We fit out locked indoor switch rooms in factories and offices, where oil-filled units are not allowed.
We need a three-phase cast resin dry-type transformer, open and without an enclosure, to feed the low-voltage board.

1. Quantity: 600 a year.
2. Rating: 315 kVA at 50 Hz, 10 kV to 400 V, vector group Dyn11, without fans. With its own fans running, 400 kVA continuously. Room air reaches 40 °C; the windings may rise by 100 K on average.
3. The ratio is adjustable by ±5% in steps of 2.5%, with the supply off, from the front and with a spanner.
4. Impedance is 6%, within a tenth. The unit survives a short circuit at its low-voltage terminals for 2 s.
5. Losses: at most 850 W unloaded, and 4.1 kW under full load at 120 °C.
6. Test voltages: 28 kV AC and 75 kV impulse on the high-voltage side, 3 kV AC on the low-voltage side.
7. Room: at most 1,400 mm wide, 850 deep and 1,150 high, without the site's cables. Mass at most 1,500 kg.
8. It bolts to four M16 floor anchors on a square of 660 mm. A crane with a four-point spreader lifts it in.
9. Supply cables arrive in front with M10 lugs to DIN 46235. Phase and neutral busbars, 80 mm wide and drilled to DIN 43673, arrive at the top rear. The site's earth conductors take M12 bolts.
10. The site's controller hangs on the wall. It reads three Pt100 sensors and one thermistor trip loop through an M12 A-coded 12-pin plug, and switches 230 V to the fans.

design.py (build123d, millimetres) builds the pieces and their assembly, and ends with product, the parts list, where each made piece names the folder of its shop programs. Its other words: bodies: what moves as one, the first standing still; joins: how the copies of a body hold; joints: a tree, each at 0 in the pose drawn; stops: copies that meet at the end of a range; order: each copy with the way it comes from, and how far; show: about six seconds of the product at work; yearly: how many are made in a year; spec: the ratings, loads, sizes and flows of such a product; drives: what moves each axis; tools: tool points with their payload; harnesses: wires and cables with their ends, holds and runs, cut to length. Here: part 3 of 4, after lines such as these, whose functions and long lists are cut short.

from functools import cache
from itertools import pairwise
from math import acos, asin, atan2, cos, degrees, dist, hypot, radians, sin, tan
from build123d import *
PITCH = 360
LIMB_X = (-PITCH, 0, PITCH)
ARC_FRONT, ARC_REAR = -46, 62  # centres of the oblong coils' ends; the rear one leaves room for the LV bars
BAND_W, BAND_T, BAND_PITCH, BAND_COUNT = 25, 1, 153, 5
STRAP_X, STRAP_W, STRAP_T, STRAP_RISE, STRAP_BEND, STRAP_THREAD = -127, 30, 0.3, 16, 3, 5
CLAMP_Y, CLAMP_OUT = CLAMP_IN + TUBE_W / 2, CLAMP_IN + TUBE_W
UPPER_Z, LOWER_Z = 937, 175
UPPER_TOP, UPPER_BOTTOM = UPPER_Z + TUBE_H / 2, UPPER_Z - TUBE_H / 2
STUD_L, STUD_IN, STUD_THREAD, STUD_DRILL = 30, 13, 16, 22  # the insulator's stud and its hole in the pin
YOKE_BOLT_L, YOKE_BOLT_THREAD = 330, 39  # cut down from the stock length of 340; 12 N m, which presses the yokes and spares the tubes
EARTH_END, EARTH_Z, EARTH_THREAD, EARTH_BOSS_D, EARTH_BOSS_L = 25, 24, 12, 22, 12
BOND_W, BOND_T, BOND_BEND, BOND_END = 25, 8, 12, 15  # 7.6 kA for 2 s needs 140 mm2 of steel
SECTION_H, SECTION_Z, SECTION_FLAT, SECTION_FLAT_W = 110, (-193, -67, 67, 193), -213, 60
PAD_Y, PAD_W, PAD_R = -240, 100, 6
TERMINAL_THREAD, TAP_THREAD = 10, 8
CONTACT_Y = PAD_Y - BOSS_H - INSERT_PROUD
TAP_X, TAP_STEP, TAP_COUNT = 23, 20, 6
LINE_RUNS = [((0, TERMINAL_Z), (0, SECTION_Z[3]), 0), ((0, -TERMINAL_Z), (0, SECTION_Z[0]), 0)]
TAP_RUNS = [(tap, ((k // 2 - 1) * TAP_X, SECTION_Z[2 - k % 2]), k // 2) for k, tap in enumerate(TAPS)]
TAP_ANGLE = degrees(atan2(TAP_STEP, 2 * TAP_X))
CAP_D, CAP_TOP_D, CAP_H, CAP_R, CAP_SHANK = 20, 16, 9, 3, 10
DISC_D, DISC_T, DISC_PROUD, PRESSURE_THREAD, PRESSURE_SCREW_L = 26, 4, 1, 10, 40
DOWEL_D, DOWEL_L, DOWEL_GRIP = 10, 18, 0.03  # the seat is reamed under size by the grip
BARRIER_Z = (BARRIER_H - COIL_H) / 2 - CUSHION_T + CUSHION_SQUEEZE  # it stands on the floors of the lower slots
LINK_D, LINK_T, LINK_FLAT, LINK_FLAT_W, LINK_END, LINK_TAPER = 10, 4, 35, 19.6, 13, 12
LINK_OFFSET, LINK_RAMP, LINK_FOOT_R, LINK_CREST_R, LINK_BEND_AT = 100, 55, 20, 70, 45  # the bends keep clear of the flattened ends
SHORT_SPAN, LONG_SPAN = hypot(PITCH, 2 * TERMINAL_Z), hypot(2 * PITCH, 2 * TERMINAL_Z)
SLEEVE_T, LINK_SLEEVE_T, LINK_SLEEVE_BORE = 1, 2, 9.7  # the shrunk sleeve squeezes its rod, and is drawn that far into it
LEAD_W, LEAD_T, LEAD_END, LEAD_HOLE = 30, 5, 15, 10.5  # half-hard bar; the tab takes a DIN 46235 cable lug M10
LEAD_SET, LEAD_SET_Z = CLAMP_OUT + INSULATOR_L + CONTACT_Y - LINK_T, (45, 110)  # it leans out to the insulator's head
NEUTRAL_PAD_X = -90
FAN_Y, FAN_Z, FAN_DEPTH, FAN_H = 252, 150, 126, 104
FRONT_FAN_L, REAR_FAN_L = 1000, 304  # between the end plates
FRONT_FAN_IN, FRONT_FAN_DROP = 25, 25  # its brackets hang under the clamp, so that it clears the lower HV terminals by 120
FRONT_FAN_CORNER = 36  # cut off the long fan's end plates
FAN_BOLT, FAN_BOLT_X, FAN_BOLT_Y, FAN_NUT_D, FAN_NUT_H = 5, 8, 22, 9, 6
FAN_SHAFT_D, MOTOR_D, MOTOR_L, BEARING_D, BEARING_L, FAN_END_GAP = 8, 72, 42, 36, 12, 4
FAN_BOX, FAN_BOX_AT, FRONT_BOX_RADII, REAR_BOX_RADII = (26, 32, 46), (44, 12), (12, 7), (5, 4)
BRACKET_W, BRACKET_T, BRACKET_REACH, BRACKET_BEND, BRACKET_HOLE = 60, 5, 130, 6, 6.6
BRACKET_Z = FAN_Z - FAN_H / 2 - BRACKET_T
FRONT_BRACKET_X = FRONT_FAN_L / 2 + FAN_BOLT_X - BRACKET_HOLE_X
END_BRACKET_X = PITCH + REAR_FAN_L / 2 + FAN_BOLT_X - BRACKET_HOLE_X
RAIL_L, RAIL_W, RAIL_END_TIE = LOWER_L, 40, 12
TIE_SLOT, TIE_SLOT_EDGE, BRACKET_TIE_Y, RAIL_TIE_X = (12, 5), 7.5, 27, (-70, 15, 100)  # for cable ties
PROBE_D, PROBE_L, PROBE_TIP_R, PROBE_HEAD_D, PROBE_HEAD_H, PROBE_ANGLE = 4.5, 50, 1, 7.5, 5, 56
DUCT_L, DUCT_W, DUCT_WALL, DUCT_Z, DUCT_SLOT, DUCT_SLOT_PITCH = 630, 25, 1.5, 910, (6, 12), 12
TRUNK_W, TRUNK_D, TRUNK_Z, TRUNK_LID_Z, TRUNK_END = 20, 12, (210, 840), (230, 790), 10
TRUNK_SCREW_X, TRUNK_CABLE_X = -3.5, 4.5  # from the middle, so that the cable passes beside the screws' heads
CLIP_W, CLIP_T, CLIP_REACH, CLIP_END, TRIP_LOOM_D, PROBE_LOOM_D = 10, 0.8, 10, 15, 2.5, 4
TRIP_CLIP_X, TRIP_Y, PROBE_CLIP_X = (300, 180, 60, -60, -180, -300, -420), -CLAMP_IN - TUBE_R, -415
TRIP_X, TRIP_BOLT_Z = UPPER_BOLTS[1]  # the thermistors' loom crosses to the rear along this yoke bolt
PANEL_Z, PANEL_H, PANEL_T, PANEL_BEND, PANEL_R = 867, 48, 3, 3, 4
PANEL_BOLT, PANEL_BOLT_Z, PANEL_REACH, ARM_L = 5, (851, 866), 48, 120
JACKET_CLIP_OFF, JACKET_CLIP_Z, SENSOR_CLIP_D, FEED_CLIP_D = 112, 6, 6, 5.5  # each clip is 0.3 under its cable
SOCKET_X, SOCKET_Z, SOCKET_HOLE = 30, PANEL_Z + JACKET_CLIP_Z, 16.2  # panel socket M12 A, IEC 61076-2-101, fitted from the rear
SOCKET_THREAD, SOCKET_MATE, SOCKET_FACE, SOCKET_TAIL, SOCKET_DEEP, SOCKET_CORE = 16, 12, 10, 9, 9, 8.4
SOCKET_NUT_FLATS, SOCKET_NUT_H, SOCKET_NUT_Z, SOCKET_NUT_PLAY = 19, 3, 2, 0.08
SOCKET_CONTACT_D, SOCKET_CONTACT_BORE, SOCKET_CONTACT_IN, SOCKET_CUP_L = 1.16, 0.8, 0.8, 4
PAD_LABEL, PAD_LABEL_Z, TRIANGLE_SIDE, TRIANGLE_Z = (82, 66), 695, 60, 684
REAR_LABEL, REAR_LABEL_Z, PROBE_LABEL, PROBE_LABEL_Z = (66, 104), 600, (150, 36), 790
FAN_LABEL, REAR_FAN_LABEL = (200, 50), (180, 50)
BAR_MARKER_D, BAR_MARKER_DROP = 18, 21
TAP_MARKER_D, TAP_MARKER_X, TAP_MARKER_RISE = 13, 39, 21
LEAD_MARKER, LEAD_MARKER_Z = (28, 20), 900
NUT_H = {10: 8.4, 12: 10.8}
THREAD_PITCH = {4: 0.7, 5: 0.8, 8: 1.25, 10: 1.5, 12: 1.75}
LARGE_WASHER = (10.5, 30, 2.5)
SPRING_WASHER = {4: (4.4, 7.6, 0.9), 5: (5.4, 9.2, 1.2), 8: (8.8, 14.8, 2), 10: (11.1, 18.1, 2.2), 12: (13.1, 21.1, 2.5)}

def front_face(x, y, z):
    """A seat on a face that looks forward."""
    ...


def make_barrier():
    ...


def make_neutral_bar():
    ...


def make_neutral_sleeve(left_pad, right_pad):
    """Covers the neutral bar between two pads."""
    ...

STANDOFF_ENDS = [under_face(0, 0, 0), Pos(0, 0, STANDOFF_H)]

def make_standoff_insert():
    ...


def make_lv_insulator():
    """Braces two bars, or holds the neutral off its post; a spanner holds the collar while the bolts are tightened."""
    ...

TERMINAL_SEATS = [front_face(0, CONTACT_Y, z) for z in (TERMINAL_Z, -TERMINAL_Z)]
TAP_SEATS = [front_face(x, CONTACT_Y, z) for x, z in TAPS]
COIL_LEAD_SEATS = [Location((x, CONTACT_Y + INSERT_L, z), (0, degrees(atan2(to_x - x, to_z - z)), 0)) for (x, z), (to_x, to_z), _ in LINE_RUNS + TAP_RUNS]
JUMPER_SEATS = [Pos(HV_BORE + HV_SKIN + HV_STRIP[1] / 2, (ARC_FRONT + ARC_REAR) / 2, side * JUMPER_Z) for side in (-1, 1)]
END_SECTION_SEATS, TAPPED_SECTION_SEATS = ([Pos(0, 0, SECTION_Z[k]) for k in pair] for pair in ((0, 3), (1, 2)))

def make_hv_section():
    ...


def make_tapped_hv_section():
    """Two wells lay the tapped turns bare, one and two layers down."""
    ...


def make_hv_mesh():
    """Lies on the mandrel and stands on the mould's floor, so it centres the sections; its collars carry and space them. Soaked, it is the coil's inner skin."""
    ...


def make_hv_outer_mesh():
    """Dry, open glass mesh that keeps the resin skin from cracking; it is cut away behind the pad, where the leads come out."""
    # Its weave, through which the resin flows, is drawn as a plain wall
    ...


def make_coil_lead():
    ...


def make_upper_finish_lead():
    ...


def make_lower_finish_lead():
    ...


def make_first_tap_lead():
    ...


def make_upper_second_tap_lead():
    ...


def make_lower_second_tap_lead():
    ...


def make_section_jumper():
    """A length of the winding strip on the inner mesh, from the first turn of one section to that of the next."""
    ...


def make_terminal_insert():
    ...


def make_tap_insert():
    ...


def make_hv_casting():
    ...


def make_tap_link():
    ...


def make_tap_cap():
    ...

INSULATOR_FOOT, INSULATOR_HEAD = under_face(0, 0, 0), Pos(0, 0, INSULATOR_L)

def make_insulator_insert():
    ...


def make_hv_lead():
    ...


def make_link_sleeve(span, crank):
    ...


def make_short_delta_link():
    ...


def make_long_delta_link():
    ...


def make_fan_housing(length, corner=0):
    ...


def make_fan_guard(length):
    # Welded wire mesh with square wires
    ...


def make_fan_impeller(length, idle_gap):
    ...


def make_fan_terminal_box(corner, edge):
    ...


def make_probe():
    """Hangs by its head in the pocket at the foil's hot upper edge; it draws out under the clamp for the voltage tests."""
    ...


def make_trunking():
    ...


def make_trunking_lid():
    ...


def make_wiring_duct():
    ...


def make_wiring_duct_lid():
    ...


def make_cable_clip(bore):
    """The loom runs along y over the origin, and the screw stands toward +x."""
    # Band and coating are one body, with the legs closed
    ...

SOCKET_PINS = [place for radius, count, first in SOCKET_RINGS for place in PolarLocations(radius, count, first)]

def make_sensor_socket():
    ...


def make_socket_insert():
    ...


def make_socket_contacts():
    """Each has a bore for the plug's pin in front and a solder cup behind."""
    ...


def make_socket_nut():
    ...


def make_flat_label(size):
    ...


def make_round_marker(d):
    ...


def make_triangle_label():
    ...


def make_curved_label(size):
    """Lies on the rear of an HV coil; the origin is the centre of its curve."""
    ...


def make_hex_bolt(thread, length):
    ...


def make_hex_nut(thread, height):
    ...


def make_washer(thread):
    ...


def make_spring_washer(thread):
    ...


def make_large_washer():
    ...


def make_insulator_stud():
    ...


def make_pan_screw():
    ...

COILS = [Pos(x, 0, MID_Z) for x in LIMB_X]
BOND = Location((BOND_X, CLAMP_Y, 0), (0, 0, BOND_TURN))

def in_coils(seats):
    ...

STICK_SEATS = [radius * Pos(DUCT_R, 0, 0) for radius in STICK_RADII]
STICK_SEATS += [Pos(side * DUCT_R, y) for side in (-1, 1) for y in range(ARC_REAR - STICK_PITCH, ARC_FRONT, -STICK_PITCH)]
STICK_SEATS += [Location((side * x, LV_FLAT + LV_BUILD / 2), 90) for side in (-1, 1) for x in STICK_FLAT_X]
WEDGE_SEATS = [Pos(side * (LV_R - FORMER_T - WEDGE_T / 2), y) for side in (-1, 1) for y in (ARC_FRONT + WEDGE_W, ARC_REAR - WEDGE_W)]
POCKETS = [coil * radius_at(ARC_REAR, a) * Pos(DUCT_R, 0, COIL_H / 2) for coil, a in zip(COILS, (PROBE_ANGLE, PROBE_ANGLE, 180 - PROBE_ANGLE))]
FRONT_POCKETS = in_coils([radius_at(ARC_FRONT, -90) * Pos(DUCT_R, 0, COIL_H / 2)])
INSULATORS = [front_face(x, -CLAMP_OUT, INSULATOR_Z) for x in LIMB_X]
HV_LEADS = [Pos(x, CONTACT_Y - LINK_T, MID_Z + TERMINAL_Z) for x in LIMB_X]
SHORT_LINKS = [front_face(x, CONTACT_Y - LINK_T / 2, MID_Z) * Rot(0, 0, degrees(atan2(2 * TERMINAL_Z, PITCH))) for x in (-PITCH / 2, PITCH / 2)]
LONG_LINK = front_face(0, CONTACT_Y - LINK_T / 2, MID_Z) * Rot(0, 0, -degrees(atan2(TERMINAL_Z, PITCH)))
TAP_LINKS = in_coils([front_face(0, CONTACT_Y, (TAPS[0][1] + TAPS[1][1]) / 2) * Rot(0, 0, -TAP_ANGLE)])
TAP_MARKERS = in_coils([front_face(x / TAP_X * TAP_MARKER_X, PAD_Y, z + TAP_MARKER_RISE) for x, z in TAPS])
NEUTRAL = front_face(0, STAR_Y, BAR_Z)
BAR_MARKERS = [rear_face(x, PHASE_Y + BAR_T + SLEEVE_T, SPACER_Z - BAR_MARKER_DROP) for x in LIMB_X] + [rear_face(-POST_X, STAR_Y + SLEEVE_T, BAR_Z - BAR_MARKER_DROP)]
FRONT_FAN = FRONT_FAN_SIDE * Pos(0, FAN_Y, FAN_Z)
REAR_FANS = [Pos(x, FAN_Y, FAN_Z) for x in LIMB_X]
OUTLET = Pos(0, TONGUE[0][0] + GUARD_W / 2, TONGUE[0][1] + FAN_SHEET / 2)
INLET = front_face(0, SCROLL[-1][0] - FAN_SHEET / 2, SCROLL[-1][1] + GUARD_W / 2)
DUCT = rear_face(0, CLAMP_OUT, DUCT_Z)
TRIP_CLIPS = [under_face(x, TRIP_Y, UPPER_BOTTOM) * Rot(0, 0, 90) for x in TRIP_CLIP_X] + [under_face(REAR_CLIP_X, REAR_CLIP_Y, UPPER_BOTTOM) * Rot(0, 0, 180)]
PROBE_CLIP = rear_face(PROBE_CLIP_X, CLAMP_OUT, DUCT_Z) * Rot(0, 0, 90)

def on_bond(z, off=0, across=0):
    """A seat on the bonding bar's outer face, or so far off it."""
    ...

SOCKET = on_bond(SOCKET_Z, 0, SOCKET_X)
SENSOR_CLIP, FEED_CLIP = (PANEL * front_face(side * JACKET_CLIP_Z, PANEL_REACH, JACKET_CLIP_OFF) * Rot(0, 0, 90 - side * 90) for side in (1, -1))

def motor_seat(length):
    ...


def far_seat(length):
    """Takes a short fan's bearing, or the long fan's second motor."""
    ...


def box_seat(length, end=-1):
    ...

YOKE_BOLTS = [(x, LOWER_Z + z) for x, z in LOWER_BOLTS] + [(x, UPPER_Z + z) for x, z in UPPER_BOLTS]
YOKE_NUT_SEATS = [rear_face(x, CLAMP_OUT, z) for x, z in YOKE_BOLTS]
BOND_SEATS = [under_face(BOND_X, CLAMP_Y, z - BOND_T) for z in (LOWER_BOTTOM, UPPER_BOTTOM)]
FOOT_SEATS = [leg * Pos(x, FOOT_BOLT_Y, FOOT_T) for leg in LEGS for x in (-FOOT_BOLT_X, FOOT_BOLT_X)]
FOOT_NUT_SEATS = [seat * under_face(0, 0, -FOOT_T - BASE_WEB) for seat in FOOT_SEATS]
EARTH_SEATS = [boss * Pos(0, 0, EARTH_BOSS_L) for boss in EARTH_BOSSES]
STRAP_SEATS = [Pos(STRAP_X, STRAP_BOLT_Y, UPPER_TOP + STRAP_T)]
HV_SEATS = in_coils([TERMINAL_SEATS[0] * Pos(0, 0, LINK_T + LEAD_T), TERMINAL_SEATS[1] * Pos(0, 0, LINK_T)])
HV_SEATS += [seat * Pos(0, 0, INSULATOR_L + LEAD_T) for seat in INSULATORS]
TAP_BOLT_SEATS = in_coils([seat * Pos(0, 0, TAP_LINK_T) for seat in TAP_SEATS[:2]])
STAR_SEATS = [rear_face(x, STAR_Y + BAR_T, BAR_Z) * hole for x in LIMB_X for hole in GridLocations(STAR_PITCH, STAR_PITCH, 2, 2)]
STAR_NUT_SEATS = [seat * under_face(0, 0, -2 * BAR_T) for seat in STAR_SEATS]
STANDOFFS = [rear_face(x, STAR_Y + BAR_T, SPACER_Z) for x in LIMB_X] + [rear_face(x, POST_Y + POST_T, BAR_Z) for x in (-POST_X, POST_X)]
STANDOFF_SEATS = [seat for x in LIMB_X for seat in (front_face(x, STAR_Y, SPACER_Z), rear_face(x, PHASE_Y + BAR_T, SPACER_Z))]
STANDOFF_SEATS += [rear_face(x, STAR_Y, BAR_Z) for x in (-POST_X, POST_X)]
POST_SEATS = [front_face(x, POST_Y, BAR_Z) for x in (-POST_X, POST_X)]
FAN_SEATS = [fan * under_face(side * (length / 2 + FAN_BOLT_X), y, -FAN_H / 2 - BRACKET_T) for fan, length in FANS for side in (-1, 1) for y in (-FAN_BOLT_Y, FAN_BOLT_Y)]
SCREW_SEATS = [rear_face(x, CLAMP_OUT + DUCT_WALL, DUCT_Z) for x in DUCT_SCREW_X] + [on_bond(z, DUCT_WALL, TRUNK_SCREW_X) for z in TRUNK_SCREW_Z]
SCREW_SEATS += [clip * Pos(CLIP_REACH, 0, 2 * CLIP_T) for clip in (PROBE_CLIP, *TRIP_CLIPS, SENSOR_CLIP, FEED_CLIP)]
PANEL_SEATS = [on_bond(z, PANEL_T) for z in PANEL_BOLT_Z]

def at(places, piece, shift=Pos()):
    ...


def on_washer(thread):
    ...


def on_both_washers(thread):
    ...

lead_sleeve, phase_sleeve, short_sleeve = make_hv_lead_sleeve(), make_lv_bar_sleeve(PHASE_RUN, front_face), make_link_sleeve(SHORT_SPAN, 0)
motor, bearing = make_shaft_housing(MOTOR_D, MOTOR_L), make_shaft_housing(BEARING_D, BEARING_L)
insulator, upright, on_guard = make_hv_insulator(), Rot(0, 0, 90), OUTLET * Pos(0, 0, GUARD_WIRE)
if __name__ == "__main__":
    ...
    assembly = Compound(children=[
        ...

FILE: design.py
        Pos(LIMB_X[2], 0, 0) * phase_sleeve,  # Red bar sleeve-1
        NEUTRAL * make_neutral_bar(),  # Neutral bar-1
        NEUTRAL * make_neutral_sleeve(-PITCH, NEUTRAL_PAD_X),  # Left neutral sleeve-1
        NEUTRAL * make_neutral_sleeve(NEUTRAL_PAD_X, 0),  # Middle neutral sleeve-1
        NEUTRAL * make_neutral_sleeve(0, PITCH),  # Right neutral sleeve-1
        *at(STANDOFFS, make_lv_insulator()),  # LV insulator
        *at([seat * end for seat in STANDOFFS for end in STANDOFF_ENDS], make_standoff_insert()),  # Standoff insert
        *at(COILS, make_barrier(), Pos(0, 0, BARRIER_Z)),  # Barrier
        *at(COILS, make_hv_casting()),  # HV casting
        *at(COILS, make_hv_mesh()),  # HV mesh
        *at(in_coils(END_SECTION_SEATS), make_hv_section()),  # HV section
        *at(in_coils(TAPPED_SECTION_SEATS), make_tapped_hv_section()),  # Tapped HV section
        *at(COILS, make_hv_outer_mesh()),  # HV outer mesh
        *at(in_coils(JUMPER_SEATS), make_section_jumper()),  # Section jumper
        *at(in_coils(COIL_LEAD_SEATS[0:2]), make_coil_lead()),  # Coil lead
        *at(COILS, make_upper_finish_lead(), COIL_LEAD_SEATS[2]),  # Upper finish lead
        *at(COILS, make_lower_finish_lead(), COIL_LEAD_SEATS[3]),  # Lower finish lead
        *at(in_coils(COIL_LEAD_SEATS[4:6]), make_first_tap_lead()),  # First tap lead
        *at(COILS, make_upper_second_tap_lead(), COIL_LEAD_SEATS[6]),  # Upper second tap lead
        *at(COILS, make_lower_second_tap_lead(), COIL_LEAD_SEATS[7]),  # Lower second tap lead
        *at(in_coils(TERMINAL_SEATS) + [seat * INSULATOR_FOOT for seat in INSULATORS], make_terminal_insert()),  # Terminal insert
        *at(in_coils(TAP_SEATS), make_tap_insert()),  # Tap insert
        *at(TAP_LINKS, make_tap_link()),  # Tap link
        *at(in_coils(TAP_SEATS[2:]), make_tap_cap()),  # Tap cap
        *at(INSULATORS, make_insulator_insert(), INSULATOR_HEAD),  # Insulator insert
        INSULATORS[0] * insulator,  # Yellow insulator-1
        INSULATORS[1] * insulator,  # Green insulator-1
        INSULATORS[2] * insulator,  # Red insulator-1
        *at(INSULATORS, make_insulator_stud(), Pos(0, 0, STUD_L - STUD_IN)),  # Insulator stud
        *at(HV_LEADS, make_hv_lead()),  # HV lead
        HV_LEADS[0] * lead_sleeve,  # Yellow lead sleeve-1
        HV_LEADS[1] * lead_sleeve,  # Green lead sleeve-1
        HV_LEADS[2] * lead_sleeve,  # Red lead sleeve-1
        *at(SHORT_LINKS, make_short_delta_link()),  # Short delta link
        LONG_LINK * make_long_delta_link(),  # Long delta link-1
        LONG_LINK * make_link_sleeve(LONG_SPAN, LINK_OFFSET),  # Yellow link sleeve-1
        SHORT_LINKS[0] * short_sleeve,  # Green link sleeve-1
        SHORT_LINKS[1] * short_sleeve,  # Red link sleeve-1
        FRONT_FAN * make_fan_housing(FRONT_FAN_L, FRONT_FAN_CORNER),  # Front fan housing-1
        *at([FRONT_FAN * OUTLET, FRONT_FAN * INLET], make_fan_guard(FRONT_FAN_L)),  # Front fan guard
        FRONT_FAN * make_fan_impeller(FRONT_FAN_L, MOTOR_L + FAN_END_GAP),  # Front fan impeller-1
        *at([FRONT_FAN * motor_seat(FRONT_FAN_L), FRONT_FAN * far_seat(FRONT_FAN_L)], motor),  # Front fan motor
        *at([FRONT_FAN * box_seat(FRONT_FAN_L, end) for end in (-1, 1)], make_fan_terminal_box(*FRONT_BOX_RADII)),  # Front fan terminal box
        *at(REAR_FANS, make_fan_housing(REAR_FAN_L)),  # Rear fan housing
        *at([fan * mouth for fan in REAR_FANS for mouth in (OUTLET, INLET)], make_fan_guard(REAR_FAN_L)),  # Rear fan guard
        *at(REAR_FANS, make_fan_impeller(REAR_FAN_L, BEARING_L + FAN_END_GAP)),  # Rear fan impeller
        *at(REAR_FANS, motor, motor_seat(REAR_FAN_L)),  # Rear fan motor
        *at(REAR_FANS, bearing, far_seat(REAR_FAN_L)),  # Rear fan bearing
        *at(REAR_FANS, make_fan_terminal_box(*REAR_BOX_RADII), box_seat(REAR_FAN_L)),  # Rear fan terminal box
        *at(POCKETS, make_probe()),  # Temperature probe
        *at(FRONT_POCKETS, make_probe()),  # Trip thermistor
        DUCT * make_wiring_duct(),  # Wiring duct-1
        DUCT * Pos(0, 0, DUCT_W - DUCT_WALL) * make_wiring_duct_lid(),  # Wiring duct lid-1
        on_bond(sum(TRUNK_Z) / 2) * upright * make_trunking(),  # Trunking-1
        on_bond(sum(TRUNK_LID_Z) / 2, TRUNK_D - DUCT_WALL) * upright * make_trunking_lid(),  # Trunking lid-1
        *at(TRIP_CLIPS, make_cable_clip(TRIP_LOOM_D)),  # Trip clip
        PROBE_CLIP * make_cable_clip(PROBE_LOOM_D),  # Probe clip-1
        SOCKET * make_sensor_socket(),  # Sensor socket-1
        SOCKET * make_socket_insert(),  # Socket insert-1
        SOCKET * make_socket_contacts(),  # Socket contacts-1
        SOCKET * Pos(0, 0, PANEL_T - SOCKET_NUT_Z) * make_socket_nut(),  # Socket nut-1
        SENSOR_CLIP * make_cable_clip(SENSOR_CLIP_D),  # Sensor lead clip-1
        FEED_CLIP * make_cable_clip(FEED_CLIP_D),  # Fan feed clip-1
        *at([front_face(x, PAD_Y, PAD_LABEL_Z) for x in (-PITCH, PITCH)], make_flat_label(PAD_LABEL)),  # Pad label
        front_face(0, PAD_Y, TRIANGLE_Z) * make_triangle_label(),  # Triangle label-1
        *at([Pos(x, ARC_REAR, REAR_LABEL_Z) for x in LIMB_X], make_curved_label(REAR_LABEL)),  # Rear label
        Pos(0, ARC_REAR, PROBE_LABEL_Z) * make_curved_label(PROBE_LABEL),  # Probe label-1
        FRONT_FAN * on_guard * make_flat_label(FAN_LABEL),  # Front fan label-1
        *at(REAR_FANS, make_flat_label(REAR_FAN_LABEL), on_guard),  # Rear fan label
        *at(TAP_MARKERS, make_round_marker(TAP_MARKER_D)),  # Tap marker
        *at(BAR_MARKERS, make_round_marker(BAR_MARKER_D)),  # Bar marker
        *at([front_face(x, CONTACT_Y - LINK_T - LEAD_SET - LEAD_T - SLEEVE_T, LEAD_MARKER_Z) for x in LIMB_X], make_flat_label(LEAD_MARKER)),  # Lead marker
        *at([front_face(x, -CLAMP_OUT, z) for x, z in YOKE_BOLTS], make_hex_bolt(12, YOKE_BOLT_L)),  # Yoke bolt
        *at(YOKE_NUT_SEATS, make_washer(12)),  # Yoke washer
        *at(YOKE_NUT_SEATS, make_spring_washer(12), on_washer(12)),  # Yoke spring washer
        *at(YOKE_NUT_SEATS, make_hex_nut(12, NUT_H[12]), on_both_washers(12)),  # Yoke nut
        *at(BOND_SEATS, make_washer(12)),  # Bond washer
        *at(BOND_SEATS, make_spring_washer(12), on_washer(12)),  # Bond spring washer
        *at(BOND_SEATS, make_hex_bolt(12, 30), on_both_washers(12)),  # Bond bolt
        *at(PANEL_SEATS, make_washer(5)),  # Bracket washer
        *at(PANEL_SEATS, make_spring_washer(5), on_washer(5)),  # Bracket spring washer
        *at(PANEL_SEATS, make_hex_bolt(PANEL_BOLT, 12), on_both_washers(5)),  # Bracket bolt
        *at(FOOT_SEATS + FOOT_NUT_SEATS + EARTH_SEATS, make_washer(12)),  # Base washer
        *at(FOOT_NUT_SEATS + EARTH_SEATS, make_spring_washer(12), on_washer(12)),  # Base spring washer
        *at(FOOT_SEATS, make_hex_bolt(12, 40), on_washer(12)),  # Foot bolt
        *at(FOOT_NUT_SEATS, make_hex_nut(12, NUT_H[12]), on_both_washers(12)),  # Foot nut
        *at(EARTH_SEATS, make_hex_bolt(EARTH_THREAD, 25), on_both_washers(12)),  # Earth bolt
        *at(HV_SEATS, make_washer(10)),  # HV washer
        *at(HV_SEATS, make_spring_washer(10), on_washer(10)),  # HV spring washer
        *at(HV_SEATS, make_hex_bolt(10, 25), on_both_washers(10)),  # HV bolt
        *at(TAP_BOLT_SEATS, make_washer(8)),  # Tap washer
        *at(TAP_BOLT_SEATS, make_spring_washer(8), on_washer(8)),  # Tap spring washer
        *at(TAP_BOLT_SEATS, make_hex_bolt(8, 20), on_both_washers(8)),  # Tap bolt
        *at(STRAP_SEATS, make_washer(5)),  # Strap washer
        *at(STRAP_SEATS, make_spring_washer(5), on_washer(5)),  # Strap spring washer
        *at(STRAP_SEATS, make_hex_bolt(STRAP_THREAD, 10), on_both_washers(5)),  # Strap bolt
        *at(STAR_SEATS + STAR_NUT_SEATS, make_washer(10)),  # Star washer
        *at(STAR_NUT_SEATS, make_spring_washer(10), on_washer(10)),  # Star spring washer
        *at(STAR_SEATS, make_hex_bolt(10, 30), on_washer(10)),  # Star bolt
        *at(STAR_NUT_SEATS, make_hex_nut(10, NUT_H[10]), on_both_washers(10)),  # Star nut
        *at(STANDOFF_SEATS, make_washer(10)),  # Standoff washer
        *at(STANDOFF_SEATS, make_spring_washer(10), on_washer(10)),  # Standoff spring washer
        *at(STANDOFF_SEATS, make_hex_bolt(10, 25), on_both_washers(10)),  # Standoff bolt
        *at(POST_SEATS, make_large_washer()),  # Post washer
        *at(POST_SEATS, make_spring_washer(10), Pos(0, 0, LARGE_WASHER[2])),  # Post spring washer
        *at(POST_SEATS, make_hex_bolt(10, 25), Pos(0, 0, LARGE_WASHER[2] + SPRING_WASHER[10][2])),  # Post bolt
        *at(FAN_SEATS, make_washer(5)),  # Fan washer
        *at(FAN_SEATS, make_spring_washer(5), on_washer(5)),  # Fan spring washer
        *at(FAN_SEATS, make_hex_bolt(FAN_BOLT, 16), on_both_washers(5)),  # Fan bolt
        *at(SCREW_SEATS, make_washer(4)),  # Pan washer
        *at(SCREW_SEATS, make_spring_washer(4), on_washer(4)),  # Pan spring washer
        *at(SCREW_SEATS, make_pan_screw(), on_both_washers(4)),  # Pan screw
    ])


# ======== Product

UP, DOWN, FRONT, REAR, LEFT, RIGHT = [0, 0, 1], [0, 0, -1], [0, -1, 0], [0, 1, 0], [-1, 0, 0], [1, 0, 0]
BOND_OUT, BOND_IN, BOND_FRONT = list(Plane(BOND).y_dir), list(-Plane(BOND).y_dir), list(-Plane(BOND).x_dir)
PHASES = "ABC"
COLOURS = {"Yellow": "#f2b21c plastic", "Green": "#14a394 plastic", "Red": "#e8402c plastic"}
BLACK, RESIN, GLASS_EPOXY, TINNED, STEEL = "#202024 paint", "#c4161f plastic", "#d9dcd2 plastic", "tinned", "mild steel S235"
YELLOW_ZINC = "#c9b98a zinc steel"
CLAMP_STEEL = "structural steel S355"  # pulled straight, a clamp bears 150 MPa, and 200 beside its middle pin
CORE_STEEL, CORE_PAINT = "grain-oriented electrical steel", "#45464c paint"
SOCKET_UNIT = "circular connector M12 A, 12 pins, panel, rear mount, 30 V, 1.5 A"
FRONT_FAN_UNIT = "cross-flow fan 1000 x 80 with a motor at each end, prewired in parallel, 230 V 75 W, 1400 rpm, 900 m3/h, with guards, run capacitors and thermal cut-outs"
REAR_FAN_UNIT = "cross-flow fan 330 x 80 with motor 230 V 30 W, 1400 rpm, 280 m3/h, with guards, run capacitor and thermal cut-out"


def made(name, material, finish, **more):
    return {name: {"folder": name.lower().replace(" ", "_"), "material": material, "finish": finish, **more}}


def bought(name, what, material=None, finish=YELLOW_ZINC, **more):
    return {name: {"bought": what, "finish": finish, **({"material": material} if material else {}), **more}}


def sleeve(name, size, finish, grams):
    return bought(name, f"heat-shrink sleeve {size}, {name.lower()}", "polyolefin rubber", finish, grams=grams)


def label(name, size, finish="#e6b422 plastic"):
    return bought(name, f"self-adhesive warning label {size}", "PET", finish, grams=2)


def marker(name, size, finish):
    return bought(name, f"self-adhesive terminal marker {size}", "PET", finish, grams=0.1)


def lock_washer(name, thread):
    bore, grams = {4: (4.1, 0.2), 5: (5.1, 0.4), 8: (8.1, 1.6), 10: (10.2, 2.6), 12: (12.2, 4)}[thread]
    _, outside, thickness = SPRING_WASHER[thread]  # drawn pressed flat and opened
    return bought(name, f"spring lock washer M{thread}, DIN 127 B, {bore} x {outside} x {thickness}", "zinc steel", grams=grams)


def large_washer(name):
    return bought(name, "large or penny washer ISO7093 M10, 30 x 2.5, zinc steel", "mild steel", grams=12.2)


def tapped(thread, start, end, pitch=None):
    return {"male": False, "d": thread, "pitch": pitch or THREAD_PITCH[thread], "from": list(start), "to": list(end)}


def fan_pieces(fan, unit, length, grams):
    nuts = [(side * (length / 2 + FAN_BOLT_X), y) for side in (-1, 1) for y in (-FAN_BOLT_Y, FAN_BOLT_Y)]
    return {
        **bought(f"{fan} housing", unit, "aluminium", "aluminium", grams=grams[0], threads=[tapped(FAN_BOLT, (*nut, -FAN_H / 2), (*nut, FAN_NUT_H - FAN_H / 2)) for nut in nuts]),
        **bought(f"{fan} guard", unit, "steel", "zinc steel", grams=grams[1]),
        **bought(f"{fan} impeller", unit, "aluminium", "aluminium", grams=grams[2]),
        **bought(f"{fan} motor", unit, "steel shells with copper", "zinc steel", grams=900),
        **bought(f"{fan} terminal box", unit, "PA6 V0", "#5a5a5c plastic", grams=50),
    }


def copies(name, first, last=None):
    return [f"{name}-{k}" for k in range(first, (last or first) + 1)]


def share(name, k, each=1):
    """The copies of a piece that belong to the k-th unit, counted from 0."""
    return copies(name, k * each + 1, (k + 1) * each)


def joined(many, one, how):
    return [[copy, one, how] for copy in many]


def put(names, way=None, travel=0):
    return {"put": [names] if isinstance(names, str) else names, **({"from": way, "travel": travel} if way else {})}

def in_place(names, how):
    return {**put(names), "in_place": how}


def fasten(family, last_piece, numbers, way, travel=40):
    """Washers, spring washers, then the bolts or nuts."""
    return [put([f"{family} {piece}-{k}" for k in numbers], way, travel) for piece in ("washer", "spring washer", last_piece)]


def on_side(name, rear):
    """Copies that go with the support blocks of the front or the rear clamp."""
    return [f"{name}-{k + 1}" for k in range(12) if (k % 4 >= 2) == rear]


def coil_sections(k):
    """From the bottom up."""
    bottom, top = share("HV section", k, 2)
    return [bottom, *share("Tapped HV section", k, 2), top]


def coil_leads(k):
    """In the order of their inserts."""
    kinds = (("Coil", 2), ("Upper finish", 1), ("Lower finish", 1), ("First tap", 2), ("Upper second tap", 1), ("Lower second tap", 1))
    return [copy for kind, each in kinds for copy in share(f"{kind} lead", k, each)]


def coil_inserts(k):
    return share("Terminal insert", k, 2) + share("Tap insert", k, 6)


def insulator_inserts(k):
    return [f"Terminal insert-{k + 7}", f"Insulator insert-{k + 1}"]


def pockets(k):
    """An LV coil's rear and front pocket."""
    return [f"Probe pocket-{k + 1}", f"Probe pocket-{k + 4}"]


def phase_joins(k):
    n, colour = k + 1, list(COLOURS)[k]
    winding, casting, limb = f"LV winding-{n}", f"HV casting-{n}", ("Outer limb-1", "Centre limb-1", "Outer limb-2")[k]
    sections, leads = coil_sections(k), coil_leads(k)
    return [
        *joined(share("Limb band", k, BAND_COUNT) + share("Limb strip", k, 2) + YOKE_COPIES, limb, "glue"),  # cured tape and varnish; the yokes are held by their laps and clamps
        *joined([f"LV former-{n}", f"LV wrap-{n}", *pockets(k)] + share("Duct stick", k, len(STICK_SEATS)) + share("LV end seal", k, 2), winding, "glue"),  # cured prepreg
        *joined(share("Limb wedge", k, len(WEDGE_SEATS)), f"LV former-{n}", "glue"),  # driven in with silicone adhesive
        *joined([f"Star bar-{n}", f"Phase bar-{n}"], winding, "weld"),  # argon arc, along the foil's ends
        *[[f"{sensor}-{n}", pocket, "rests"] for sensor, pocket in zip(("Temperature probe", "Trip thermistor"), pockets(k))],
        *joined(sections, f"HV mesh-{n}", "glue"),  # wound on tight between its collars, then bonded by the casting resin
        *[[lead, sections[SECTION_Z.index(z)], "solder"] for lead, (_, (_, z), _) in zip(leads, LINE_RUNS + TAP_RUNS)],  # leads, inserts and jumpers are torch brazed
        *[[lead, bush, "solder"] for lead, bush in zip(leads, coil_inserts(k))],
        *[[f"Section jumper-{2 * k + 1 + j // 2}", section, "solder"] for j, section in enumerate(sections)],
        *[[casting, inside, "overmould"] for inside in [*sections, *leads, *coil_inserts(k), f"HV mesh-{n}", f"HV outer mesh-{n}"]],
        *[[f"{colour} insulator-1", bush, "overmould"] for bush in insulator_inserts(k)],
        [f"Star bar sleeve-{n}", f"Star bar-{n}", "press"],
        [f"{colour} bar sleeve-1", f"Phase bar-{n}", "press"],
        [f"{colour} lead sleeve-1", f"HV lead-{n}", "press"],
        [f"{colour} link sleeve-1", DELTA_LINKS[k], "press"],
        *joined([f"Rear label-{n}"] + share("Tap marker", k, TAP_COUNT), casting, "glue"),
        [f"Bar marker-{n}", f"{colour} bar sleeve-1", "glue"],
        [f"Lead marker-{n}", f"{colour} lead sleeve-1", "glue"],
        [f"Rear fan label-{n}", f"Rear fan guard-{2 * k + 1}", "glue"],
    ]


def phase_groups(k):
    """The coils, insulator, lead and link of one phase, built on the bench."""
    n, phase, colour = k + 1, PHASES[k], list(COLOURS)[k]
    return [
        {"group": f"HV coil {phase}", "steps": [
            put(f"HV mesh-{n}"),
            in_place(coil_sections(k), "wound"),
            put(share("Section jumper", k, 2), RIGHT, 60),
            put(coil_leads(k), FRONT, 60),
            put(coil_inserts(k), FRONT, 60),
            in_place(f"HV outer mesh-{n}", "wound"),
            in_place(f"HV casting-{n}", "poured")]},
        {"group": f"LV coil {phase}", "steps": [
            put(f"Star bar-{n}"),
            in_place(f"LV winding-{n}", "wound"),
            put(f"Phase bar-{n}", REAR, 150),
            put([f"LV former-{n}"] + share("Duct stick", k, len(STICK_SEATS)), DOWN, 620),
            put(pockets(k), UP, 320),
            in_place(f"LV wrap-{n}", "wound"),
            in_place(share("LV end seal", k, 2), "poured"),
            in_place([f"Star bar sleeve-{n}", f"{colour} bar sleeve-1"], "threaded"),
            put(f"@standoff {n}", UP, 160),
            *fasten("Standoff", "bolt", [2 * k + 1], FRONT),
            *fasten("Standoff", "bolt", [2 * k + 2], REAR)]},
        {"group": f"insulator {phase}", "steps": [put(insulator_inserts(k)), in_place(f"{colour} insulator-1", "poured")]},
        {"group": f"lead {phase}", "steps": [put(f"HV lead-{n}"), in_place(f"{colour} lead sleeve-1", "threaded")]},
        {"group": f"link {phase}", "steps": [put(DELTA_LINKS[k]), in_place(f"{colour} link sleeve-1", "threaded")]},
    ]


def each_phase(group):
    return [f"@{group} {phase}" for phase in PHASES]


def fan_unit(fan, k, motors):
    return [copy for piece, each in (("housing", 1), ("impeller", 1), ("motor", motors), ("terminal box", motors), ("guard", 2)) for copy in share(f"{fan} {piece}", k, each)]


# Wiring: probe leads in the duct on the upper rear clamp, thermistor leads in clips under the upper clamps and along a yoke bolt,
# fan cable up the trunking. Both leads to the controller leave from the socket bracket's clips, away from the coil.
TRIP_FORK = 30  # from a limb's axis to its breakout
TRIP_BOW = (9, 6, 32)  # slack to draw a thermistor out
TRIP_TIE_Y, TRIP_TIE_DROP = (-75, 0, 75), 7.5  # heat-proof ties on the yoke bolt
FAN_CABLE_D, SENSOR_CABLE_D = 5.8, 6.3
CABLE_OFF = FAN_CABLE_D / 2 + 0.2  # from the face that it is tied to
DUCT_Y = CLAMP_OUT + DUCT_W / 2
LOOM_FORK = [-508, 160, 896]  # where the thermistors' loom joins that of the probes
# Places at the bonding bar, as (height, distance off its outer face, distance along it to the rear)
SENSOR_TIE = (UPPER_BOTTOM - BOND_T / 2, -50, 15)  # on the edge of its upper arm
LEAD_TAIL = 80  # both leads go on to the controller in the site's conduit; shipped coiled, drawn only this far beyond their clips


def fan_terminal(k, outward, rise=0):
    """A cable's entry into the terminal box of rear fan k, or of the front fan if k is None."""
    box, fan, length = ("Front fan terminal box-1", FRONT_FAN, FRONT_FAN_L) if k is None else (f"Rear fan terminal box-{k + 1}", REAR_FANS[k], REAR_FAN_L)
    entry = fan * box_seat(length) * Pos(7 - FAN_BOX[0], outward * FAN_BOX[1] / 2, rise)
    return {"on": box, "by": "lead", "at": list(entry.position), "out": [0, -outward if k is None else outward, 0]}


def rail_tie(x):
    return {"tie": "Fan rail-1", "at": [x, CLAMP_OUT + BRACKET_REACH + RAIL_W - 3, BRACKET_Z + BRACKET_T + CABLE_OFF], "along": RIGHT}


def edge_ties():
    """Along the right-hand edges of the rail and of two brackets, from the rear to the front."""
    places = [("Fan rail-1", RAIL_L / 2, CLAMP_OUT + BRACKET_REACH + RAIL_END_TIE, BRACKET_Z),
              ("Fan bracket-6", END_BRACKET_X + BRACKET_W / 2, CLAMP_OUT + BRACKET_TIE_Y, BRACKET_Z),
              ("Fan bracket-1", FRONT_BRACKET_X + BRACKET_W / 2, FRONT_FAN_IN - CLAMP_OUT - BRACKET_TIE_Y, BRACKET_Z - FRONT_FAN_DROP)]
    return [{"tie": copy, "at": [x + CABLE_OFF, y, z + BRACKET_T / 2], "along": FRONT} for copy, x, y, z in places]


def at_bond(*place):
    return list(on_bond(*place).position)


def trunking_tie(z):
    return {"tie": "Trunking-1" if z > TRUNK_Z[0] else "Bonding bar-1", "at": at_bond(z, DUCT_WALL + CABLE_OFF, TRUNK_CABLE_X), "along": DOWN}


def clip_hold(copy, seat, bore, along):
    return {"by": copy, "at": list((seat * Pos(0, 0, bore / 2 + CLIP_T)).position), "along": along}


def open_end(clip):
    return {"by": "open", "at": list(Vector(clip["at"]) + Vector(BOND_OUT) * LEAD_TAIL), "out": BOND_IN}


SENSOR_HOLD, FEED_HOLD = clip_hold("Sensor lead clip-1", SENSOR_CLIP, SENSOR_CLIP_D, BOND_OUT), clip_hold("Fan feed clip-1", FEED_CLIP, FEED_CLIP_D, BOND_IN)


def fan_cable(name, start, ties, end, lengths, amps, **more):
    """lengths: the free length, and any points of the way, from each end or tie to the next."""
    stops = ["from", *(f"tie {k + 1}" for k in range(len(ties)))]
    cores = [["FAN L", "1", "1", "brown", amps], ["FAN N", "2", "2", "blue", amps], ["PE", "3", "3", "green-yellow"]]
    return {"name": name, "ends": {"from": start, "to": end}, "holds": dict(zip(stops[1:], ties)),
            "runs": [[item for stop, way in zip(stops, lengths) for item in (stop, *way)] + ["to"]],
            "cables": [{"kind": "3x0.75 white cable", "d": FAN_CABLE_D, "from": "from", "to": "to", "cores": cores}], **more}


def trip_loop():
    """Ends, holds, runs and wires of the three thermistors in series, which trip the supply even if a Pt100 fails."""
    heads = {f"PTC {phase}": pocket.position + Vector(0, 0, PROBE_HEAD_H) for phase, pocket in zip(PHASES, FRONT_POCKETS)}
    ends = {name: {"on": f"Trip thermistor-{k}", "by": "lead", "at": list(head), "out": UP} for k, (name, head) in enumerate(heads.items(), 1)}
    holds = {f"clip {k}": clip_hold(f"Trip clip-{k}", seat, TRIP_LOOM_D, LEFT if k <= len(TRIP_CLIP_X) else REAR) for k, seat in enumerate(TRIP_CLIPS, 1)}
    holds |= {f"trip fork {phase}": {"at": [x - TRIP_FORK, *holds["clip 1"]["at"][1:]], "along": LEFT} for phase, x in zip("AB", LIMB_X)}
    holds |= {f"bolt tie {k}": {"tie": "Yoke bolt-6", "at": [TRIP_X, y, UPPER_Z + TRIP_BOLT_Z - TRIP_TIE_DROP], "along": REAR} for k, y in enumerate(TRIP_TIE_Y, 1)}
    bow_a, bow_b, bow_c = (list(head + TRIP_BOW) for head in heads.values())
    ways = [["PTC C", 112, bow_c, "clip 1", 120, "clip 2", 120, "clip 3", 90, "trip fork B"],
            ["PTC B", 86, bow_b, "trip fork B"],
            ["trip fork B", 30, "clip 4", 120, "clip 5", 120, "clip 6", 90, "trip fork A"],
            ["PTC A", 86, bow_a, "trip fork A"],
            ["trip fork A", 30, "clip 7", 90, "bolt tie 1", 75, "bolt tie 2", 75, "bolt tie 3", 59, "clip 8", 43, "loom fork"]]
    pins = ["socket.10", *(f"{sensor}.{lead}" for sensor in heads for lead in (1, 2)), "socket.11"]
    wires = [[f"PTC {k}", start, end, "AWG26 PTFE black", 0.001] for k, (start, end) in enumerate(zip(pins[::2], pins[1::2]), 1)]
    return ends, holds, [{"via": way, "cover": "braid"} for way in ways], wires


def probe_harness():
    trip_ends, trip_holds, trip_runs, trip_wires = trip_loop()
    tips = [list((pocket * Pos(0, 0, PROBE_HEAD_H)).position) for pocket in POCKETS]
    slots = [int(x / DUCT_SLOT_PITCH) * DUCT_SLOT_PITCH for x, _, _ in tips]
    rises = [[[x, DUCT_Y, DUCT_Z - DUCT_W], [x, DUCT_Y, DUCT_Z - DUCT_W / 2 + 2]] for x in slots]
    back = SOCKET * Pos(0, 0, -SOCKET_TAIL - SOCKET_CUP_L)
    cups = {str(k): list((back * place).position) for k, place in enumerate(SOCKET_PINS, 1)}
    return {
        "name": "Probes", "after": "Pan screw-16",
        "ends": {"socket": {"on": "Socket contacts-1", "by": "solder", "at": list(back.position), "out": BOND_IN, "pins": cups, "fitted_in_place": True},  # soldered once threaded
                 **{phase: {"on": f"Temperature probe-{k + 1}", "by": "lead", "at": tips[k], "out": UP} for k, phase in enumerate(PHASES)}, **trip_ends},
        "holds": {"fork A": {"at": [-DUCT_L / 2 - 10, DUCT_Y, DUCT_Z], "along": LEFT}, "fork B": {"at": [slots[1] - 25, DUCT_Y, DUCT_Z], "along": LEFT},
                  "probe clip": clip_hold("Probe clip-1", PROBE_CLIP, PROBE_LOOM_D, LEFT), "loom fork": {"at": LOOM_FORK, "along": LEFT},
                  "bar tie": {"tie": "Bonding bar-1", "at": at_bond(*SENSOR_TIE), "along": BOND_OUT}, **trip_holds},
        "runs": [{"via": ["C", 348, *rises[2], [slots[2] - 25, DUCT_Y, DUCT_Z], "fork B"], "in": "Wiring duct-1", "cover": "twisted"},
                 {"via": ["B", 95, *rises[1], "fork B"], "dressed": True, "cover": "twisted"},
                 {"via": ["A", 96, *rises[0], "fork A"], "dressed": True, "cover": "twisted"},
                 {"via": ["fork B", 348, "fork A"], "in": "Wiring duct-1", "cover": "twisted"},
                 {"via": ["fork A", 92, "probe clip", 96, "loom fork"], "cover": "braid"},
                 {"via": ["loom fork", 55, "bar tie"], "cover": "braid"},
                 {"via": ["bar tie", 49, "socket"], "cover": "shrink"},
                 *trip_runs],
        "wires": [[f"PT100 {phase}{j + 1}", f"{phase}.{j + 1}", f"socket.{3 * k + j + 1}", f"AWG26 PTFE {colour}", 0.001]
                  for k, phase in enumerate(PHASES) for j, colour in enumerate(("white", "red", "red"))] + trip_wires,
    }


def sensor_lead():
    """The screened lead to the controller, pin for pin as the probes' socket; colours to DIN 47100. Its clip is slackened to draw the plug."""
    nets = {int(end.removeprefix("socket.")): net for net, *ends, _, _ in probe_harness()["wires"] for end in ends if end.startswith("socket.")}
    colours = ("white", "brown", "green", "yellow", "grey", "pink", "blue", "red", "black", "violet", "grey-pink")
    cores = [[nets[k], str(k), str(k), colour, 0.001] for k, colour in enumerate(colours, 1)]
    return {"name": "Sensor lead", "after": "Pan screw-17",
            "ends": {"plug": {"on": "Sensor socket-1", "by": "M12 12", "at": at_bond(SOCKET_Z, SOCKET_FACE, SOCKET_X), "out": BOND_OUT}, "controller": open_end(SENSOR_HOLD)},
            "holds": {"jacket clip": SENSOR_HOLD}, "runs": [["plug", 65, "jacket clip", LEAD_TAIL, "controller"]],
            "cables": [{"kind": "12x0.14 screened black cable", "d": SENSOR_CABLE_D, "from": "plug", "to": "controller", "cores": cores}]}


# Tap changing, off circuit: one bolt and the next tap's cap come out, the link swings on its slackened second bolt, and bolt and cap change places.
TAP_BOLT_OUT, TAP_CAP_OUT, TAP_SWING = 16 * 360, 13 * 360, 2 * TAP_ANGLE
TAP_RANGE = [-216, 83]  # the loose link has no stop of its own: either way it meets the cap below its pivot


def tap_bodies(k):
    phase, bolt = PHASES[k], 2 * k + 1
    return {f"tap bolt {phase}": [f"Tap {piece}-{bolt}" for piece in ("bolt", "spring washer", "washer")],
            f"tap cap {phase}": [f"Tap cap-{4 * k + 1}"], f"tap link {phase}": [f"Tap link-{k + 1}"]}


def tap_joints(k):
    bolt, cap, link = tap_bodies(k)
    first, pivot, third = (list((COILS[k] * seat).position) for seat in TAP_SEATS[:3])
    screws = [{"name": name, "type": "screw", "on": "frame", "moves": name, "at": place, "axis": FRONT, "pitch": THREAD_PITCH[TAP_THREAD], "range": [0, out], "comes_out": True}
              for name, place, out in ((bolt, first, TAP_BOLT_OUT), (cap, third, TAP_CAP_OUT))]
    return screws + [{"name": link, "type": "hinge", "on": "frame", "moves": link, "at": pivot, "axis": FRONT, "range": TAP_RANGE,
                      "after": {bolt: TAP_BOLT_OUT, cap: TAP_CAP_OUT}, "holds_by": [f"Tap washer-{2 * k + 2}", f"Tap link-{k + 1}"]}]


def all_phases(**moves):
    return {f"tap {part} {phase}": value for part, value in moves.items() for phase in PHASES}


YOKE_COPIES = ["Yoke-1", "Top yoke-1", "Top yoke cheek-1"]
DELTA_LINKS = ["Long delta link-1", "Short delta link-1", "Short delta link-2"]
NEUTRAL_SLEEVES = [f"{place} neutral sleeve-1" for place in ("Left", "Middle", "Right")]
ROTORS = {"front fan": ("Front fan", 0, FRONT_FAN)} | {f"rear fan {PHASES[k]}": ("Rear fan", k, fan) for k, fan in enumerate(REAR_FANS)}

product = {
    "name": "Three-phase cast resin dry-type transformer, 315 kVA, 10/0.4 kV",
    "yearly": 600,
    "pieces": {
        **made("Base channel", STEEL, BLACK),
        **made("Earth boss", STEEL, BLACK),
        **made("Yoke bearer", STEEL, BLACK),
        **made("Yoke pad", "G10 laminate", GLASS_EPOXY),
        **made("Foot plate", STEEL, BLACK),
        **made("Clamp leg", STEEL, BLACK),
        **made("Lower front clamp", CLAMP_STEEL, BLACK),
        **made("Lower rear clamp", CLAMP_STEEL, BLACK),
        **made("Upper front clamp", CLAMP_STEEL, BLACK),
        **made("Upper rear clamp", CLAMP_STEEL, BLACK),
        **made("Lifting lug", STEEL, BLACK),
        **made("Neutral post", STEEL, BLACK),
        **made("Bonding bar", STEEL, "zinc steel"),
        **made("Nut plate", STEEL, "zinc steel"),
        **made("Socket bracket", STEEL, "zinc steel"),
        **made("Fan bracket", STEEL, BLACK),
        **made("Fan rail", STEEL, BLACK),
        **made("Yoke", CORE_STEEL, CORE_PAINT),
        **made("Top yoke", CORE_STEEL, CORE_PAINT),
        **made("Top yoke cheek", CORE_STEEL, CORE_PAINT),
        **made("Outer limb", CORE_STEEL, CORE_PAINT),
        **made("Centre limb", CORE_STEEL, CORE_PAINT),
        **made("Limb strip", "G10 laminate", GLASS_EPOXY),
        **made("Tie plate", STEEL, BLACK),
        **made("Tie pin", STEEL, BLACK),
        **made("Tapped tie pin", STEEL, BLACK),
        **made("Limb band", "insulation winding", GLASS_EPOXY),
        **made("Clamp liner", "G10 laminate", "#45464c plastic"),
        **made("Core earth strap", "copper ETP", "copper"),
        **made("Support block", "cast epoxy", "#cc1f30 plastic"),
        **made("Block cushion", "silicone", "#b5222a rubber"),
        **made("Pressure disc", STEEL, "zinc steel"),
        **made("Limb wedge", "pultruded GRP", "#e0c070 plastic"),
        **made("LV former", "insulation winding", RESIN),
        **made("LV winding", "copper winding", "copper"),
        **made("LV wrap", "insulation winding", RESIN),
        **made("Duct stick", "pultruded GRP", "#e0c070 plastic"),
        **made("LV end seal", "cast epoxy", RESIN),
        **made("Probe pocket", "pultruded GRP", "#e0c070 plastic"),
        **made("Star bar", "copper ETP", TINNED),  # tinned at its pad only
        **made("Phase bar", "copper ETP", TINNED),  # tinned at its pad only
        **made("Neutral bar", "copper ETP", TINNED),
        **made("LV insulator", "cast epoxy", RESIN),
        **made("Standoff insert", "brass C360", "brass"),
        **made("Barrier", "insulation winding", "white plastic"),
        **made("HV casting", "cast epoxy", RESIN),
        **made("HV mesh", "insulation winding", RESIN),
        **made("HV section", "copper winding", "copper"),
        **made("Tapped HV section", "copper winding", "copper"),
        **made("HV outer mesh", "insulation winding", GLASS_EPOXY),
        **made("Section jumper", "copper ETP", "copper"),
        **made("Coil lead", "copper ETP", "copper"),
        **made("Upper finish lead", "copper ETP", "copper"),
        **made("Lower finish lead", "copper ETP", "copper"),
        **made("First tap lead", "copper ETP", "copper"),
        **made("Upper second tap lead", "copper ETP", "copper"),
        **made("Lower second tap lead", "copper ETP", "copper"),
        **made("Terminal insert", "brass C360", "brass"),
        **made("Insulator insert", "brass C360", "brass"),
        **made("Tap insert", "brass C360", "brass"),
        **made("Tap link", "copper ETP", TINNED),
        **{f"{colour} insulator": {"folder": "hv_insulator", "material": "cast epoxy", "finish": finish} for colour, finish in COLOURS.items()},
        **made("HV lead", "copper ETP", TINNED),
        **made("Short delta link", "copper ETP", TINNED),
        **made("Long delta link", "copper ETP", TINNED),
        **{name: entry for colour, finish in COLOURS.items() for kind, size, grams in (("bar", "1 kV 80/40", 40), ("lead", "10 kV 30/12", 18), ("link", "10 kV 20/8", 30))
           for name, entry in sleeve(f"{colour} {kind} sleeve", size, finish, grams).items()},
        **sleeve("Star bar sleeve", "1 kV 80/40", "#26282e plastic", 36),
        **sleeve("Left neutral sleeve", "1 kV 80/40", "#26282e plastic", 36),
        **sleeve("Middle neutral sleeve", "1 kV 80/40", "#26282e plastic", 2),
        **sleeve("Right neutral sleeve", "1 kV 80/40", "#26282e plastic", 53),
        **bought("Tap cap", "insulating blanking plug M8", "PA6 V0", "#d81e34 plastic", grams=3, threads=[{**tapped(TAP_THREAD, (0, 0, 0), (0, 0, -CAP_SHANK)), "male": True}]),
        **fan_pieces("Front fan", FRONT_FAN_UNIT, FRONT_FAN_L, (1600, 170, 450)),
        **fan_pieces("Rear fan", REAR_FAN_UNIT, REAR_FAN_L, (700, 55, 140)),
        **bought("Rear fan bearing", REAR_FAN_UNIT, "steel", "zinc steel", grams=60),
        **bought("Temperature probe", f"winding temperature probe Pt100, {PROBE_D} x {PROBE_L}, three PTFE leads, 200 C", "stainless steel 304", "stainless steel", grams=8),
        **bought("Trip thermistor", f"PTC thermistor probe DIN 44081, 150 C, {PROBE_D} x {PROBE_L}, two PTFE leads", "stainless steel 304", "stainless steel", grams=8),
        **bought("Trip clip", f"P-clip {TRIP_LOOM_D} mm, band {CLIP_W} wide, silicone-coated steel, M4", "zinc steel", "#202024 paint", grams=2),
        **bought("Probe clip", f"P-clip {PROBE_LOOM_D} mm, band {CLIP_W} wide, silicone-coated steel, M4", "zinc steel", "#202024 paint", grams=2),
        **bought("Sensor lead clip", f"P-clip {SENSOR_CLIP_D} mm, band {CLIP_W} wide, silicone-coated steel, M4", "zinc steel", "#202024 paint", grams=2.5),
        **bought("Fan feed clip", f"P-clip {FEED_CLIP_D} mm, band {CLIP_W} wide, silicone-coated steel, M4", "zinc steel", "#202024 paint", grams=2.5),
        **bought("Sensor socket", SOCKET_UNIT, "brass, nickel plated", "nickel", grams=17,
                 threads=[{**tapped(SOCKET_THREAD, (0, 0, 0), (0, 0, SOCKET_FACE), pitch=1.5), "male": True},
                          tapped(SOCKET_MATE, (0, 0, SOCKET_FACE - SOCKET_DEEP), (0, 0, SOCKET_FACE), pitch=1)]),
        **bought("Socket insert", SOCKET_UNIT, "pa66", "black plastic", grams=2),
        **bought("Socket contacts", SOCKET_UNIT, "brass, gold plated", "gold", grams=1.6),
        **bought("Socket nut", SOCKET_UNIT, "brass, nickel plated", "nickel", grams=2.8, threads=[tapped(SOCKET_THREAD, (0, 0, SOCKET_NUT_Z), (0, 0, SOCKET_NUT_Z + SOCKET_NUT_H), pitch=1.5)]),
        **bought("Wiring duct", "slotted wiring duct 25 x 25 with lid", "PVC", "#6f9fd0 plastic", grams=85),
        **bought("Wiring duct lid", "slotted wiring duct 25 x 25 with lid", "PVC", "#6f9fd0 plastic", grams=33),
        **bought("Trunking", "mini trunking 20 x 12 with lid", "PVC", "white plastic", grams=50),
        **bought("Trunking lid", "mini trunking 20 x 12 with lid", "PVC", "white plastic", grams=23),
        **label("Pad label", "82 x 66", "#b8962a plastic"),
        **label("Triangle label", "triangle 60", "#c8921c plastic"),
        **label("Rear label", "66 x 104", "#f5a340 plastic"),
        **label("Probe label", "150 x 36", "#f5a340 plastic"),
        **label("Front fan label", "200 x 50"),
        **label("Rear fan label", "180 x 50", "#f59a1e plastic"),
        **marker("Tap marker", "round 13", "#b08478 plastic"),
        **marker("Bar marker", "round 18", "#b9b6b2 plastic"),
        **marker("Lead marker", "28 x 20", "#6b5f3c plastic"),
        **bought("Block dowel", f"ISO2338 {DOWEL_D}x{DOWEL_L}", finish="steel"),
        **bought("Pressure screw", f"ISO4017 M{PRESSURE_THREAD}x{PRESSURE_SCREW_L}"),
        **bought("Pressure locknut", "ISO4032 M10"),  # bears on the clamp, and shares the load with the thread in its wall
        **bought("Insulator stud", f"ROD M{TERMINAL_THREAD}x{STUD_L}"),
        **bought("Yoke bolt", f"hexagon bolt with shank, DIN 931, M12 x {YOKE_BOLT_L}, 8.8", "steel", "blackened steel", grams=305,
                 threads=[{**tapped(12, (0, 0, YOKE_BOLT_THREAD - YOKE_BOLT_L), (0, 0, -YOKE_BOLT_L)), "male": True}]),
        **bought("Yoke washer", "ISO7089 M12"),
        **lock_washer("Yoke spring washer", 12),
        **bought("Yoke nut", "ISO4032 M12"),
        **bought("Bond washer", "ISO7089 M12"),
        **lock_washer("Bond spring washer", 12),
        **bought("Bond bolt", "ISO4017 M12x30"),
        **bought("Bracket washer", "ISO7089 M5"),
        **lock_washer("Bracket spring washer", 5),
        **bought("Bracket bolt", "ISO4017 M5x12"),
        **bought("Base washer", "ISO7089 M12"),
        **lock_washer("Base spring washer", 12),
        **bought("Foot bolt", "ISO4017 M12x40"),
        **bought("Foot nut", "ISO4032 M12"),
        **bought("Earth bolt", "ISO4017 M12x25"),
        **bought("HV washer", "ISO7089 M10"),
        **lock_washer("HV spring washer", 10),
        **bought("HV bolt", "ISO4017 M10x25"),
        **bought("Tap washer", "ISO7089 M8"),
        **lock_washer("Tap spring washer", 8),
        **bought("Tap bolt", "ISO4017 M8x20"),
        **bought("Strap washer", "ISO7089 M5"),
        **lock_washer("Strap spring washer", 5),
        **bought("Strap bolt", "ISO4017 M5x10"),
        **bought("Star washer", "ISO7089 M10"),
        **lock_washer("Star spring washer", 10),
        **bought("Star bolt", "ISO4017 M10x30"),
        **bought("Star nut", "ISO4032 M10"),
        **bought("Standoff washer", "ISO7089 M10"),
        **lock_washer("Standoff spring washer", 10),
        **bought("Standoff bolt", "ISO4017 M10x25"),
        **large_washer("Post washer"),
        **lock_washer("Post spring washer", 10),
        **bought("Post bolt", "ISO4017 M10x25"),
        **bought("Fan washer", "ISO7089 M5"),
        **lock_washer("Fan spring washer", 5),
        **bought("Fan bolt", "ISO4017 M5x16"),
        **bought("Pan washer", "ISO7089 M4"),
        **lock_washer("Pan spring washer", 4),
